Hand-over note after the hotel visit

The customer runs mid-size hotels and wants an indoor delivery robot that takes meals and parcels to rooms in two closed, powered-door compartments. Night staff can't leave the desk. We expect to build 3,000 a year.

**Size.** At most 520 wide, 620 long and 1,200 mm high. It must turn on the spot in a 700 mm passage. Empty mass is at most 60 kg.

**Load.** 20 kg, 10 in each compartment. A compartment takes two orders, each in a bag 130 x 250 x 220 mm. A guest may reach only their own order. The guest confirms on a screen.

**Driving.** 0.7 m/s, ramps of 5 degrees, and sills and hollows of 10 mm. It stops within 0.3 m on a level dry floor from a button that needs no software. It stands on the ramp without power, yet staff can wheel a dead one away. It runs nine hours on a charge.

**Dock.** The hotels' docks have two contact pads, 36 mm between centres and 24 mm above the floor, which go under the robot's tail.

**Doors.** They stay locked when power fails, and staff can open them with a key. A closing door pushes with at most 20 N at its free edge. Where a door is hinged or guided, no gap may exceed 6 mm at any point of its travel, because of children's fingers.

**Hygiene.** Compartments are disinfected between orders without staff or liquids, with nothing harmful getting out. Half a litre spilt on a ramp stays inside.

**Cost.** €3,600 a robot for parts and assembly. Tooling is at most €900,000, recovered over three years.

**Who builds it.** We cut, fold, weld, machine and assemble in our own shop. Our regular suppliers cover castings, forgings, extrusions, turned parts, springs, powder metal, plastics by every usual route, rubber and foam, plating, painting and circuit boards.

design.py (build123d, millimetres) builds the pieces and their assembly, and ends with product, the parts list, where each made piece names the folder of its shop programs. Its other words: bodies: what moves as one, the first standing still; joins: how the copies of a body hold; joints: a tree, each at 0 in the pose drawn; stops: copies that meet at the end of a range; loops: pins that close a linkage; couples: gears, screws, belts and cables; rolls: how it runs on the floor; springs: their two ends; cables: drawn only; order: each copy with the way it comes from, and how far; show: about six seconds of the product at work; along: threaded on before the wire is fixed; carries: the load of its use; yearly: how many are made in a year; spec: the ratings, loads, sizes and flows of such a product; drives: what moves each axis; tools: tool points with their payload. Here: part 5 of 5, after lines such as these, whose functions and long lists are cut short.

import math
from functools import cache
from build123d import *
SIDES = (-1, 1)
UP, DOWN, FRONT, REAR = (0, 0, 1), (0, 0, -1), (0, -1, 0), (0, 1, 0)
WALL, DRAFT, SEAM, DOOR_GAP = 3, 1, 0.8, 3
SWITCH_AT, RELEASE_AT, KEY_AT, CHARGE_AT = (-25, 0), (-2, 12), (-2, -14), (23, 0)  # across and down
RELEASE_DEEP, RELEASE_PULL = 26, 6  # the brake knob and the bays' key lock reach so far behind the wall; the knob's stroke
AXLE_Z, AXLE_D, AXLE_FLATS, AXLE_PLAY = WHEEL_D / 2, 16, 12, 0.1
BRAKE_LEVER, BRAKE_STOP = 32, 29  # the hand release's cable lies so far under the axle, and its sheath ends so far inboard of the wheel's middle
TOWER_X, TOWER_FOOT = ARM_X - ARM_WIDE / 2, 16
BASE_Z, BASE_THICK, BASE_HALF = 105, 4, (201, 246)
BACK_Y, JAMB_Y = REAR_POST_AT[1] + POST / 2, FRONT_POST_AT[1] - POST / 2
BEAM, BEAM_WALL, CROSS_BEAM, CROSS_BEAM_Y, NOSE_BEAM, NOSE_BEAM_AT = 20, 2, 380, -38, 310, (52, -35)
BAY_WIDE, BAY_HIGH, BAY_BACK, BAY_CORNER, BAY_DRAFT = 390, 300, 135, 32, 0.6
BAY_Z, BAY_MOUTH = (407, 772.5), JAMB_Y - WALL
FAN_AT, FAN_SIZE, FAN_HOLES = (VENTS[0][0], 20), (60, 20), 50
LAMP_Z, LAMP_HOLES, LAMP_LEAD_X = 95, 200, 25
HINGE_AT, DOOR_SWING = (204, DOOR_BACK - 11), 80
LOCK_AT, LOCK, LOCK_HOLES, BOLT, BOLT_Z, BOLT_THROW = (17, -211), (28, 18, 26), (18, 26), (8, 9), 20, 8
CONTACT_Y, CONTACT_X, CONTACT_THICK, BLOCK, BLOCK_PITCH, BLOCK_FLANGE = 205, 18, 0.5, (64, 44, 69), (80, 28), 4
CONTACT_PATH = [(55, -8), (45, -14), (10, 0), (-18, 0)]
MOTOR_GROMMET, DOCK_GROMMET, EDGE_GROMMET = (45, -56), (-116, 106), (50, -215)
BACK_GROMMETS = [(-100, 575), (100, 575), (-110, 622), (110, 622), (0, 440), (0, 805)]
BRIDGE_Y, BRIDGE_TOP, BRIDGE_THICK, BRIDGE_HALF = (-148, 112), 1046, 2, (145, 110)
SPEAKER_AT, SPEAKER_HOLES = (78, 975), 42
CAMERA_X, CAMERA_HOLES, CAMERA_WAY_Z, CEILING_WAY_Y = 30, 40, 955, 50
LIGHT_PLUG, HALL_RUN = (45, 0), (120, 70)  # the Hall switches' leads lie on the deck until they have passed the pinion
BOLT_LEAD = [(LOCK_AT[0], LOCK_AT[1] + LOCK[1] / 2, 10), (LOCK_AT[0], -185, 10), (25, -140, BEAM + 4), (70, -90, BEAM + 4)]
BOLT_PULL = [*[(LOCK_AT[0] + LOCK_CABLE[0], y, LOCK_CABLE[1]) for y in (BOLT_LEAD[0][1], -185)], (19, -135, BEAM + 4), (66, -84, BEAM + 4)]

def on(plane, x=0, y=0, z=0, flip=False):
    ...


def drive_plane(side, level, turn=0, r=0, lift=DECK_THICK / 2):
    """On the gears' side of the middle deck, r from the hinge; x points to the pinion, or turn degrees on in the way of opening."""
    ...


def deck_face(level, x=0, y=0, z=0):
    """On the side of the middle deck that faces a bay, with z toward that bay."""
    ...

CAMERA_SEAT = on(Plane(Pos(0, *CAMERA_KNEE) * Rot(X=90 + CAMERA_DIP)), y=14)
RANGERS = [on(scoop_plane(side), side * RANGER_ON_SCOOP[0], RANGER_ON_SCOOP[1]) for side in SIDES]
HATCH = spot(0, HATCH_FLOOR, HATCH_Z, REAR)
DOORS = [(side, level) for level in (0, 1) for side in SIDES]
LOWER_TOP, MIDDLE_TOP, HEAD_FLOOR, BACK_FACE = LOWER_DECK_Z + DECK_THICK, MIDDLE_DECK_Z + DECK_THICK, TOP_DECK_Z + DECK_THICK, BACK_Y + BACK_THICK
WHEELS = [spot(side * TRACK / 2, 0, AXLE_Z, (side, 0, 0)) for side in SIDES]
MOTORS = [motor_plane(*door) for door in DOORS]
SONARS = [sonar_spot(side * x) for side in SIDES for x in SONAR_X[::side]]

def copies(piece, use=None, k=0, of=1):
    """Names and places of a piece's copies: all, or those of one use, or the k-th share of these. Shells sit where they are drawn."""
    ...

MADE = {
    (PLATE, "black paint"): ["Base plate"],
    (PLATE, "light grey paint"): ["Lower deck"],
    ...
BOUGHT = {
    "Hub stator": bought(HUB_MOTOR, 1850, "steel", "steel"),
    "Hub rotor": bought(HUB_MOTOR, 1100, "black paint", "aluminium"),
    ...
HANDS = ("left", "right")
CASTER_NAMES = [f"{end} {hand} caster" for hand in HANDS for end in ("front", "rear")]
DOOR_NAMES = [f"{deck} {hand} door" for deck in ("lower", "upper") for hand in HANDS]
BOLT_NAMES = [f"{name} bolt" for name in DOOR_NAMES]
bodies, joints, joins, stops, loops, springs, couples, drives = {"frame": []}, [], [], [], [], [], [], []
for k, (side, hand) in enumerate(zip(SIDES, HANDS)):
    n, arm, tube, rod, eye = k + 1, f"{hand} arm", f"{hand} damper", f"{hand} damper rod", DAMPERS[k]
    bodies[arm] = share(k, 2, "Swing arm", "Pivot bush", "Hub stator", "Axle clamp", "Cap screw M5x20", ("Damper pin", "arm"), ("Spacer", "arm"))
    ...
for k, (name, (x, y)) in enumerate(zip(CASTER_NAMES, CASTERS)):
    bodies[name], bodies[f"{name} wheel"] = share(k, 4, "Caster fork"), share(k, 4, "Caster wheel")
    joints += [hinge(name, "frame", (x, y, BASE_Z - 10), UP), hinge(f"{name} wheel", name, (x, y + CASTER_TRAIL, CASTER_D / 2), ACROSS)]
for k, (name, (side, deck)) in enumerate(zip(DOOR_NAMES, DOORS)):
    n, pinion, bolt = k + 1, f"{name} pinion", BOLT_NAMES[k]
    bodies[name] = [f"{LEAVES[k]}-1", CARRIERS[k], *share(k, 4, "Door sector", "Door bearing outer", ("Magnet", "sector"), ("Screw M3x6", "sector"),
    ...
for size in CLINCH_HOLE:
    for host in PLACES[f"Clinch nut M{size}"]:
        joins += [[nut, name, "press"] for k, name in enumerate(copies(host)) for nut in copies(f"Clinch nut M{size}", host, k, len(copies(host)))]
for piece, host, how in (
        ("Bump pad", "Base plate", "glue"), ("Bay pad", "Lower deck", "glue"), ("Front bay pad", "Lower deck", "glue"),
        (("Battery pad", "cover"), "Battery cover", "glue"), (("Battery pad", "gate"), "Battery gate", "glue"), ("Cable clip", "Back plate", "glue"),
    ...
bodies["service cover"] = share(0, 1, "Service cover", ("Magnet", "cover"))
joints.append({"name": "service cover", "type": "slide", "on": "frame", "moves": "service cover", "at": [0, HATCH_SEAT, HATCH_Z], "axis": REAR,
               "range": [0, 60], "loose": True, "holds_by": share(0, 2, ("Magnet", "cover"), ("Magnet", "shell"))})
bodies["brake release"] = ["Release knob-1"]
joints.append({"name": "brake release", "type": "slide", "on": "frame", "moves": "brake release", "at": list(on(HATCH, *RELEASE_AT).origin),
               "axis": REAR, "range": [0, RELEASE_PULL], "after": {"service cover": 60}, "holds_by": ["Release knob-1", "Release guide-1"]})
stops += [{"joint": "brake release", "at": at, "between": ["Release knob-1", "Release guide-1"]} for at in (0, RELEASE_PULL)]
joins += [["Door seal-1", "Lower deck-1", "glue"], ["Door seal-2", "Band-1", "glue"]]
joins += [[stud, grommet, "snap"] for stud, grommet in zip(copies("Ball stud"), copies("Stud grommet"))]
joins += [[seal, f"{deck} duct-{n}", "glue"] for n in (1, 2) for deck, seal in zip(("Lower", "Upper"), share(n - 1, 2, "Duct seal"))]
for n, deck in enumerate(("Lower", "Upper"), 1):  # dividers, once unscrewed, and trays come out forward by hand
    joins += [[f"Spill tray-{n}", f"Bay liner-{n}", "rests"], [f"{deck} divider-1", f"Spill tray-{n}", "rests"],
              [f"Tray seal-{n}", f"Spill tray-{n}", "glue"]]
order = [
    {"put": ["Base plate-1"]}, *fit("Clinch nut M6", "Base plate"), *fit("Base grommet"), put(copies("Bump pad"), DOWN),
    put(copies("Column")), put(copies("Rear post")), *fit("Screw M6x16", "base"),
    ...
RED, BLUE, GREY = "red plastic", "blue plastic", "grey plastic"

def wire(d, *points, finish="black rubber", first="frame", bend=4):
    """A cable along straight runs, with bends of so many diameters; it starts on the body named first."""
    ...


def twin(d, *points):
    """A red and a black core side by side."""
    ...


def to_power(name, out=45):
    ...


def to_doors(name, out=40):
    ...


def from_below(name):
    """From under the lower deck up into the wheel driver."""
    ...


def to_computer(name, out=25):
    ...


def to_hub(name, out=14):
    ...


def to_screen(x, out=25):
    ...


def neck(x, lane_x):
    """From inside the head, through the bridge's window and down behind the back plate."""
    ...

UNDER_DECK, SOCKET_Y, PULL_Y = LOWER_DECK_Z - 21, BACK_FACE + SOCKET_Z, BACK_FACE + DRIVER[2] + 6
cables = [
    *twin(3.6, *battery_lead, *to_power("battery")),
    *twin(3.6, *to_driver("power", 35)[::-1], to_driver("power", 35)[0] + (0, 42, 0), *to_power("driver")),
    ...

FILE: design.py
for k, (side, hand) in enumerate(zip(SIDES, HANDS)):
    x, y = side * MOTOR_GROMMET[0], MOTOR_GROMMET[1]
    riser = (DOCK_GROMMET[0], DOCK_GROMMET[1] - 2 * side)
    lever, knob = on(WHEELS[k], 0, -BRAKE_LEVER, -BRAKE_STOP).origin, on(HATCH, RELEASE_AT[0] + 2.5 * side, RELEASE_AT[1], -RELEASE_DEEP).origin
    rise = (-side * (DOCK_GROMMET[0] + 4), DOCK_GROMMET[1])
    camera, ranger, lane = on(CAMERA_SEAT, side * CAMERA_X), RANGERS[k], 16 + 4 * k
    cables += [
        wire(6, (side * (TOWER_X + 1), 0, AXLE_Z), (side * 85, 0, AXLE_Z), (side * 20, -12, AXLE_Z), (x, y, 58), (x, y, UNDER_DECK), *from_below(hand),
             first=f"{hand} arm"),
        wire(2, (side * (TOWER_X + 1), 3, AXLE_Z), (side * 85, 5, AXLE_Z), (side * 15, -8, AXLE_Z), (x - side * 4.5, y, 70),
             (x - side * 4.5, y, UNDER_DECK + 6), (-30 + 4 * side, 205, UNDER_DECK + 6), *to_power(f"{hand} brake", 36 - 4 * side),
             first=f"{hand} arm"),
        # Bowden cable from the brake's lever to the knob
        wire(4, lever, (side * 55, 0, lever.Z), (side * 55, 70, lever.Z), (*rise, lever.Z), (*rise, UNDER_DECK + 12), (rise[0], PULL_Y, UNDER_DECK + 12),
             (knob.X, PULL_Y, UNDER_DECK + 12), (knob.X, PULL_Y, knob.Z), knob, finish="black plastic", first=f"{hand} arm", bend=6),
        wire(2.5, (side * CONTACT_X, CONTACT_Y + CONTACT_PATH[-1][0], BASE_Z - BLOCK[2] - 1.5), (side * CONTACT_X, riser[1], BASE_Z - BLOCK[2] - 1.5),
             (*riser, 70), (*riser, 170), (riser[0] + 2 * side, 205, 240), *to_power("dock"), finish=RED if k else "black rubber"),
        wire(3, camera.origin, on(camera, z=-11).origin, (side * CAMERA_X, -110, CAMERA_WAY_Z), (lane, 60, CAMERA_WAY_Z),
             *neck(lane, 78 + 3 * k), (78 + 3 * k, BACK_FACE + 7, 640), *to_computer(f"{hand} camera"), finish=GREY),
        *twin(1.3, (side * SPEAKER_AT[0], BRIDGE_Y[1] - 20, SPEAKER_AT[1]), (side * SPEAKER_AT[0], 60, SPEAKER_AT[1]), *to_screen(side * 55)),
        wire(2, on(ranger, z=-WALL - 10).origin, on(ranger, z=-45).origin, (side * 42, -148, 128), *to_hub(side)),
    ]
    for n, sonar in enumerate(SONARS[2 * k:2 * k + 2][::side], 2):
        cables.append(wire(2, on(sonar, z=-14).origin, on(sonar, z=-35).origin, (side * (20 + 14 * n), -150, 122), *to_hub(side * n)))
for k, (side, deck) in enumerate(DOORS):
    halls = [(name, end, deck, 1.5, [on(drive_plane(side, deck), x, end * 13, 3).origin for x in (15, HALL_RUN[deck])])
             for name, end in zip(("shut", "open"), SIDES)]
    for name, lane, above, d, start in (("motor", 0, 1 - deck, 3, [on(MOTORS[k], x, 0, -12.5).origin for x in (62, 76)]), *halls,
                                        ("bolt", -1.7, deck, 2, [deck_face(deck, side * x, y, z).origin for x, y, z in BOLT_LEAD])):
        x, z = BACK_GROMMETS[2 * above + (side > 0)]
        x, run = x + 3 * side * lane, deck_face(above, z=BEAM + 4).origin.Z  # over the beams
        if start[-1].Y < CROSS_BEAM_Y - 2 * BEAM:
            start = [*start, (x, CROSS_BEAM_Y - BEAM, run)]
        cables.append(wire(d, *start, (x, -15, run), (x, 95, run), (x, 128, z), (x, BACK_FACE + 25, z), *to_doors(f"{name} {k}")))
    # Bowden cable from the bolt to the key lock; the unbolted leaf is then pulled open by its lower edge, against its slip ring
    (x, z), run = BACK_GROMMETS[2 * deck + (side > 0)], deck_face(deck, z=BEAM + 4).origin.Z
    x, key = x + 5.4 * side, on(HATCH, KEY_AT[0] + 2 * side, KEY_AT[1] - 2 * SIDES[deck], -RELEASE_DEEP).origin
    lane, y = side * (90 - 4 * deck), PULL_Y + 4 * deck
    cables.append(wire(3, *[deck_face(deck, side * u, v, w).origin for u, v, w in BOLT_PULL], (x, CROSS_BEAM_Y - BEAM, run), (x, 95, run), (x, 128, z),
                       (x, y, z), (lane, y, 535), (lane, y, 455), (key.X, y, 455), (key.X, y, key.Z), key, finish="black plastic", bend=6))
for k, z in enumerate(BAY_Z):
    gap, way = (BAY_BACK + WALL + BACK_Y) / 2, BACK_GROMMETS[4 + k][1]
    starts = {f"lamp {k}": (0, [(LAMP_LEAD_X, y, z + LAMP_Z) for y in (BAY_BACK, gap)]),
              **{f"fan {2 * k + n}": (3 * side, [(side * (FAN_AT[0] - FAN_SIZE[0] / 2), gap, way)]) for n, side in enumerate(SIDES)}}
    for name, (x, start) in starts.items():
        cables += twin(1.3, *start, (x, gap, way), (x, BACK_FACE + 55, way), *to_doors(name, 47))

product = {
    "name": "Hotel delivery robot",
    "yearly": 3000,
    "pieces": {**{name: {"folder": name.lower().replace(" ", "_"), "material": material, "finish": finish}
                  for (material, finish), names in MADE.items() for name in names}, **BOUGHT},
    "bodies": bodies, "joints": joints, "joins": joins, "stops": stops, "loops": loops, "springs": springs, "couples": couples, "drives": drives,
    "rolls": {"along": FRONT, "wheels": [*[[f"{hand} wheel", f"Tyre-{n}"] for n, hand in enumerate(HANDS, 1)],
                                         *[[f"{name} wheel", f"Caster wheel-{n}"] for n, name in enumerate(CASTER_NAMES, 1)]]},
    "tools": [{"on": f"Bay liner-{n}", "at": [0, -40, z - BAY_HIGH / 2], "payload_kg": 10} for n, z in enumerate(BAY_Z, 1)],
    "carries": [{"on": [name], "newtons": 100} for name in copies("Bay liner")],
    "cables": cables,
    "order": order,
    "show": [{"move": {"roll": 600}, "seconds": 1.2},
             {"light": True, "seconds": 0.2},
             {"move": {name: BOLT_THROW for name in BOLT_NAMES}, "seconds": 0.2},
             {"move": {name: DOOR_SWING for name in DOOR_NAMES[2:]}, "seconds": 2},
             {"move": {name: DOOR_SWING for name in DOOR_NAMES[:2]}, "seconds": 2},
             {"move": {name: 0 for name in DOOR_NAMES}, "seconds": 2},
             {"move": {name: 0 for name in BOLT_NAMES}, "seconds": 0.2},
             {"move": {"roll": 480, **{name: 180 for name in CASTER_NAMES}}, "seconds": 0.5},
             {"move": {"roll": 0}, "seconds": 1}],
    "spec": {"size": [459, 549, 1081], "grams": 48000, "volts": 48, "watts": 55, "run_hours": 9},
}
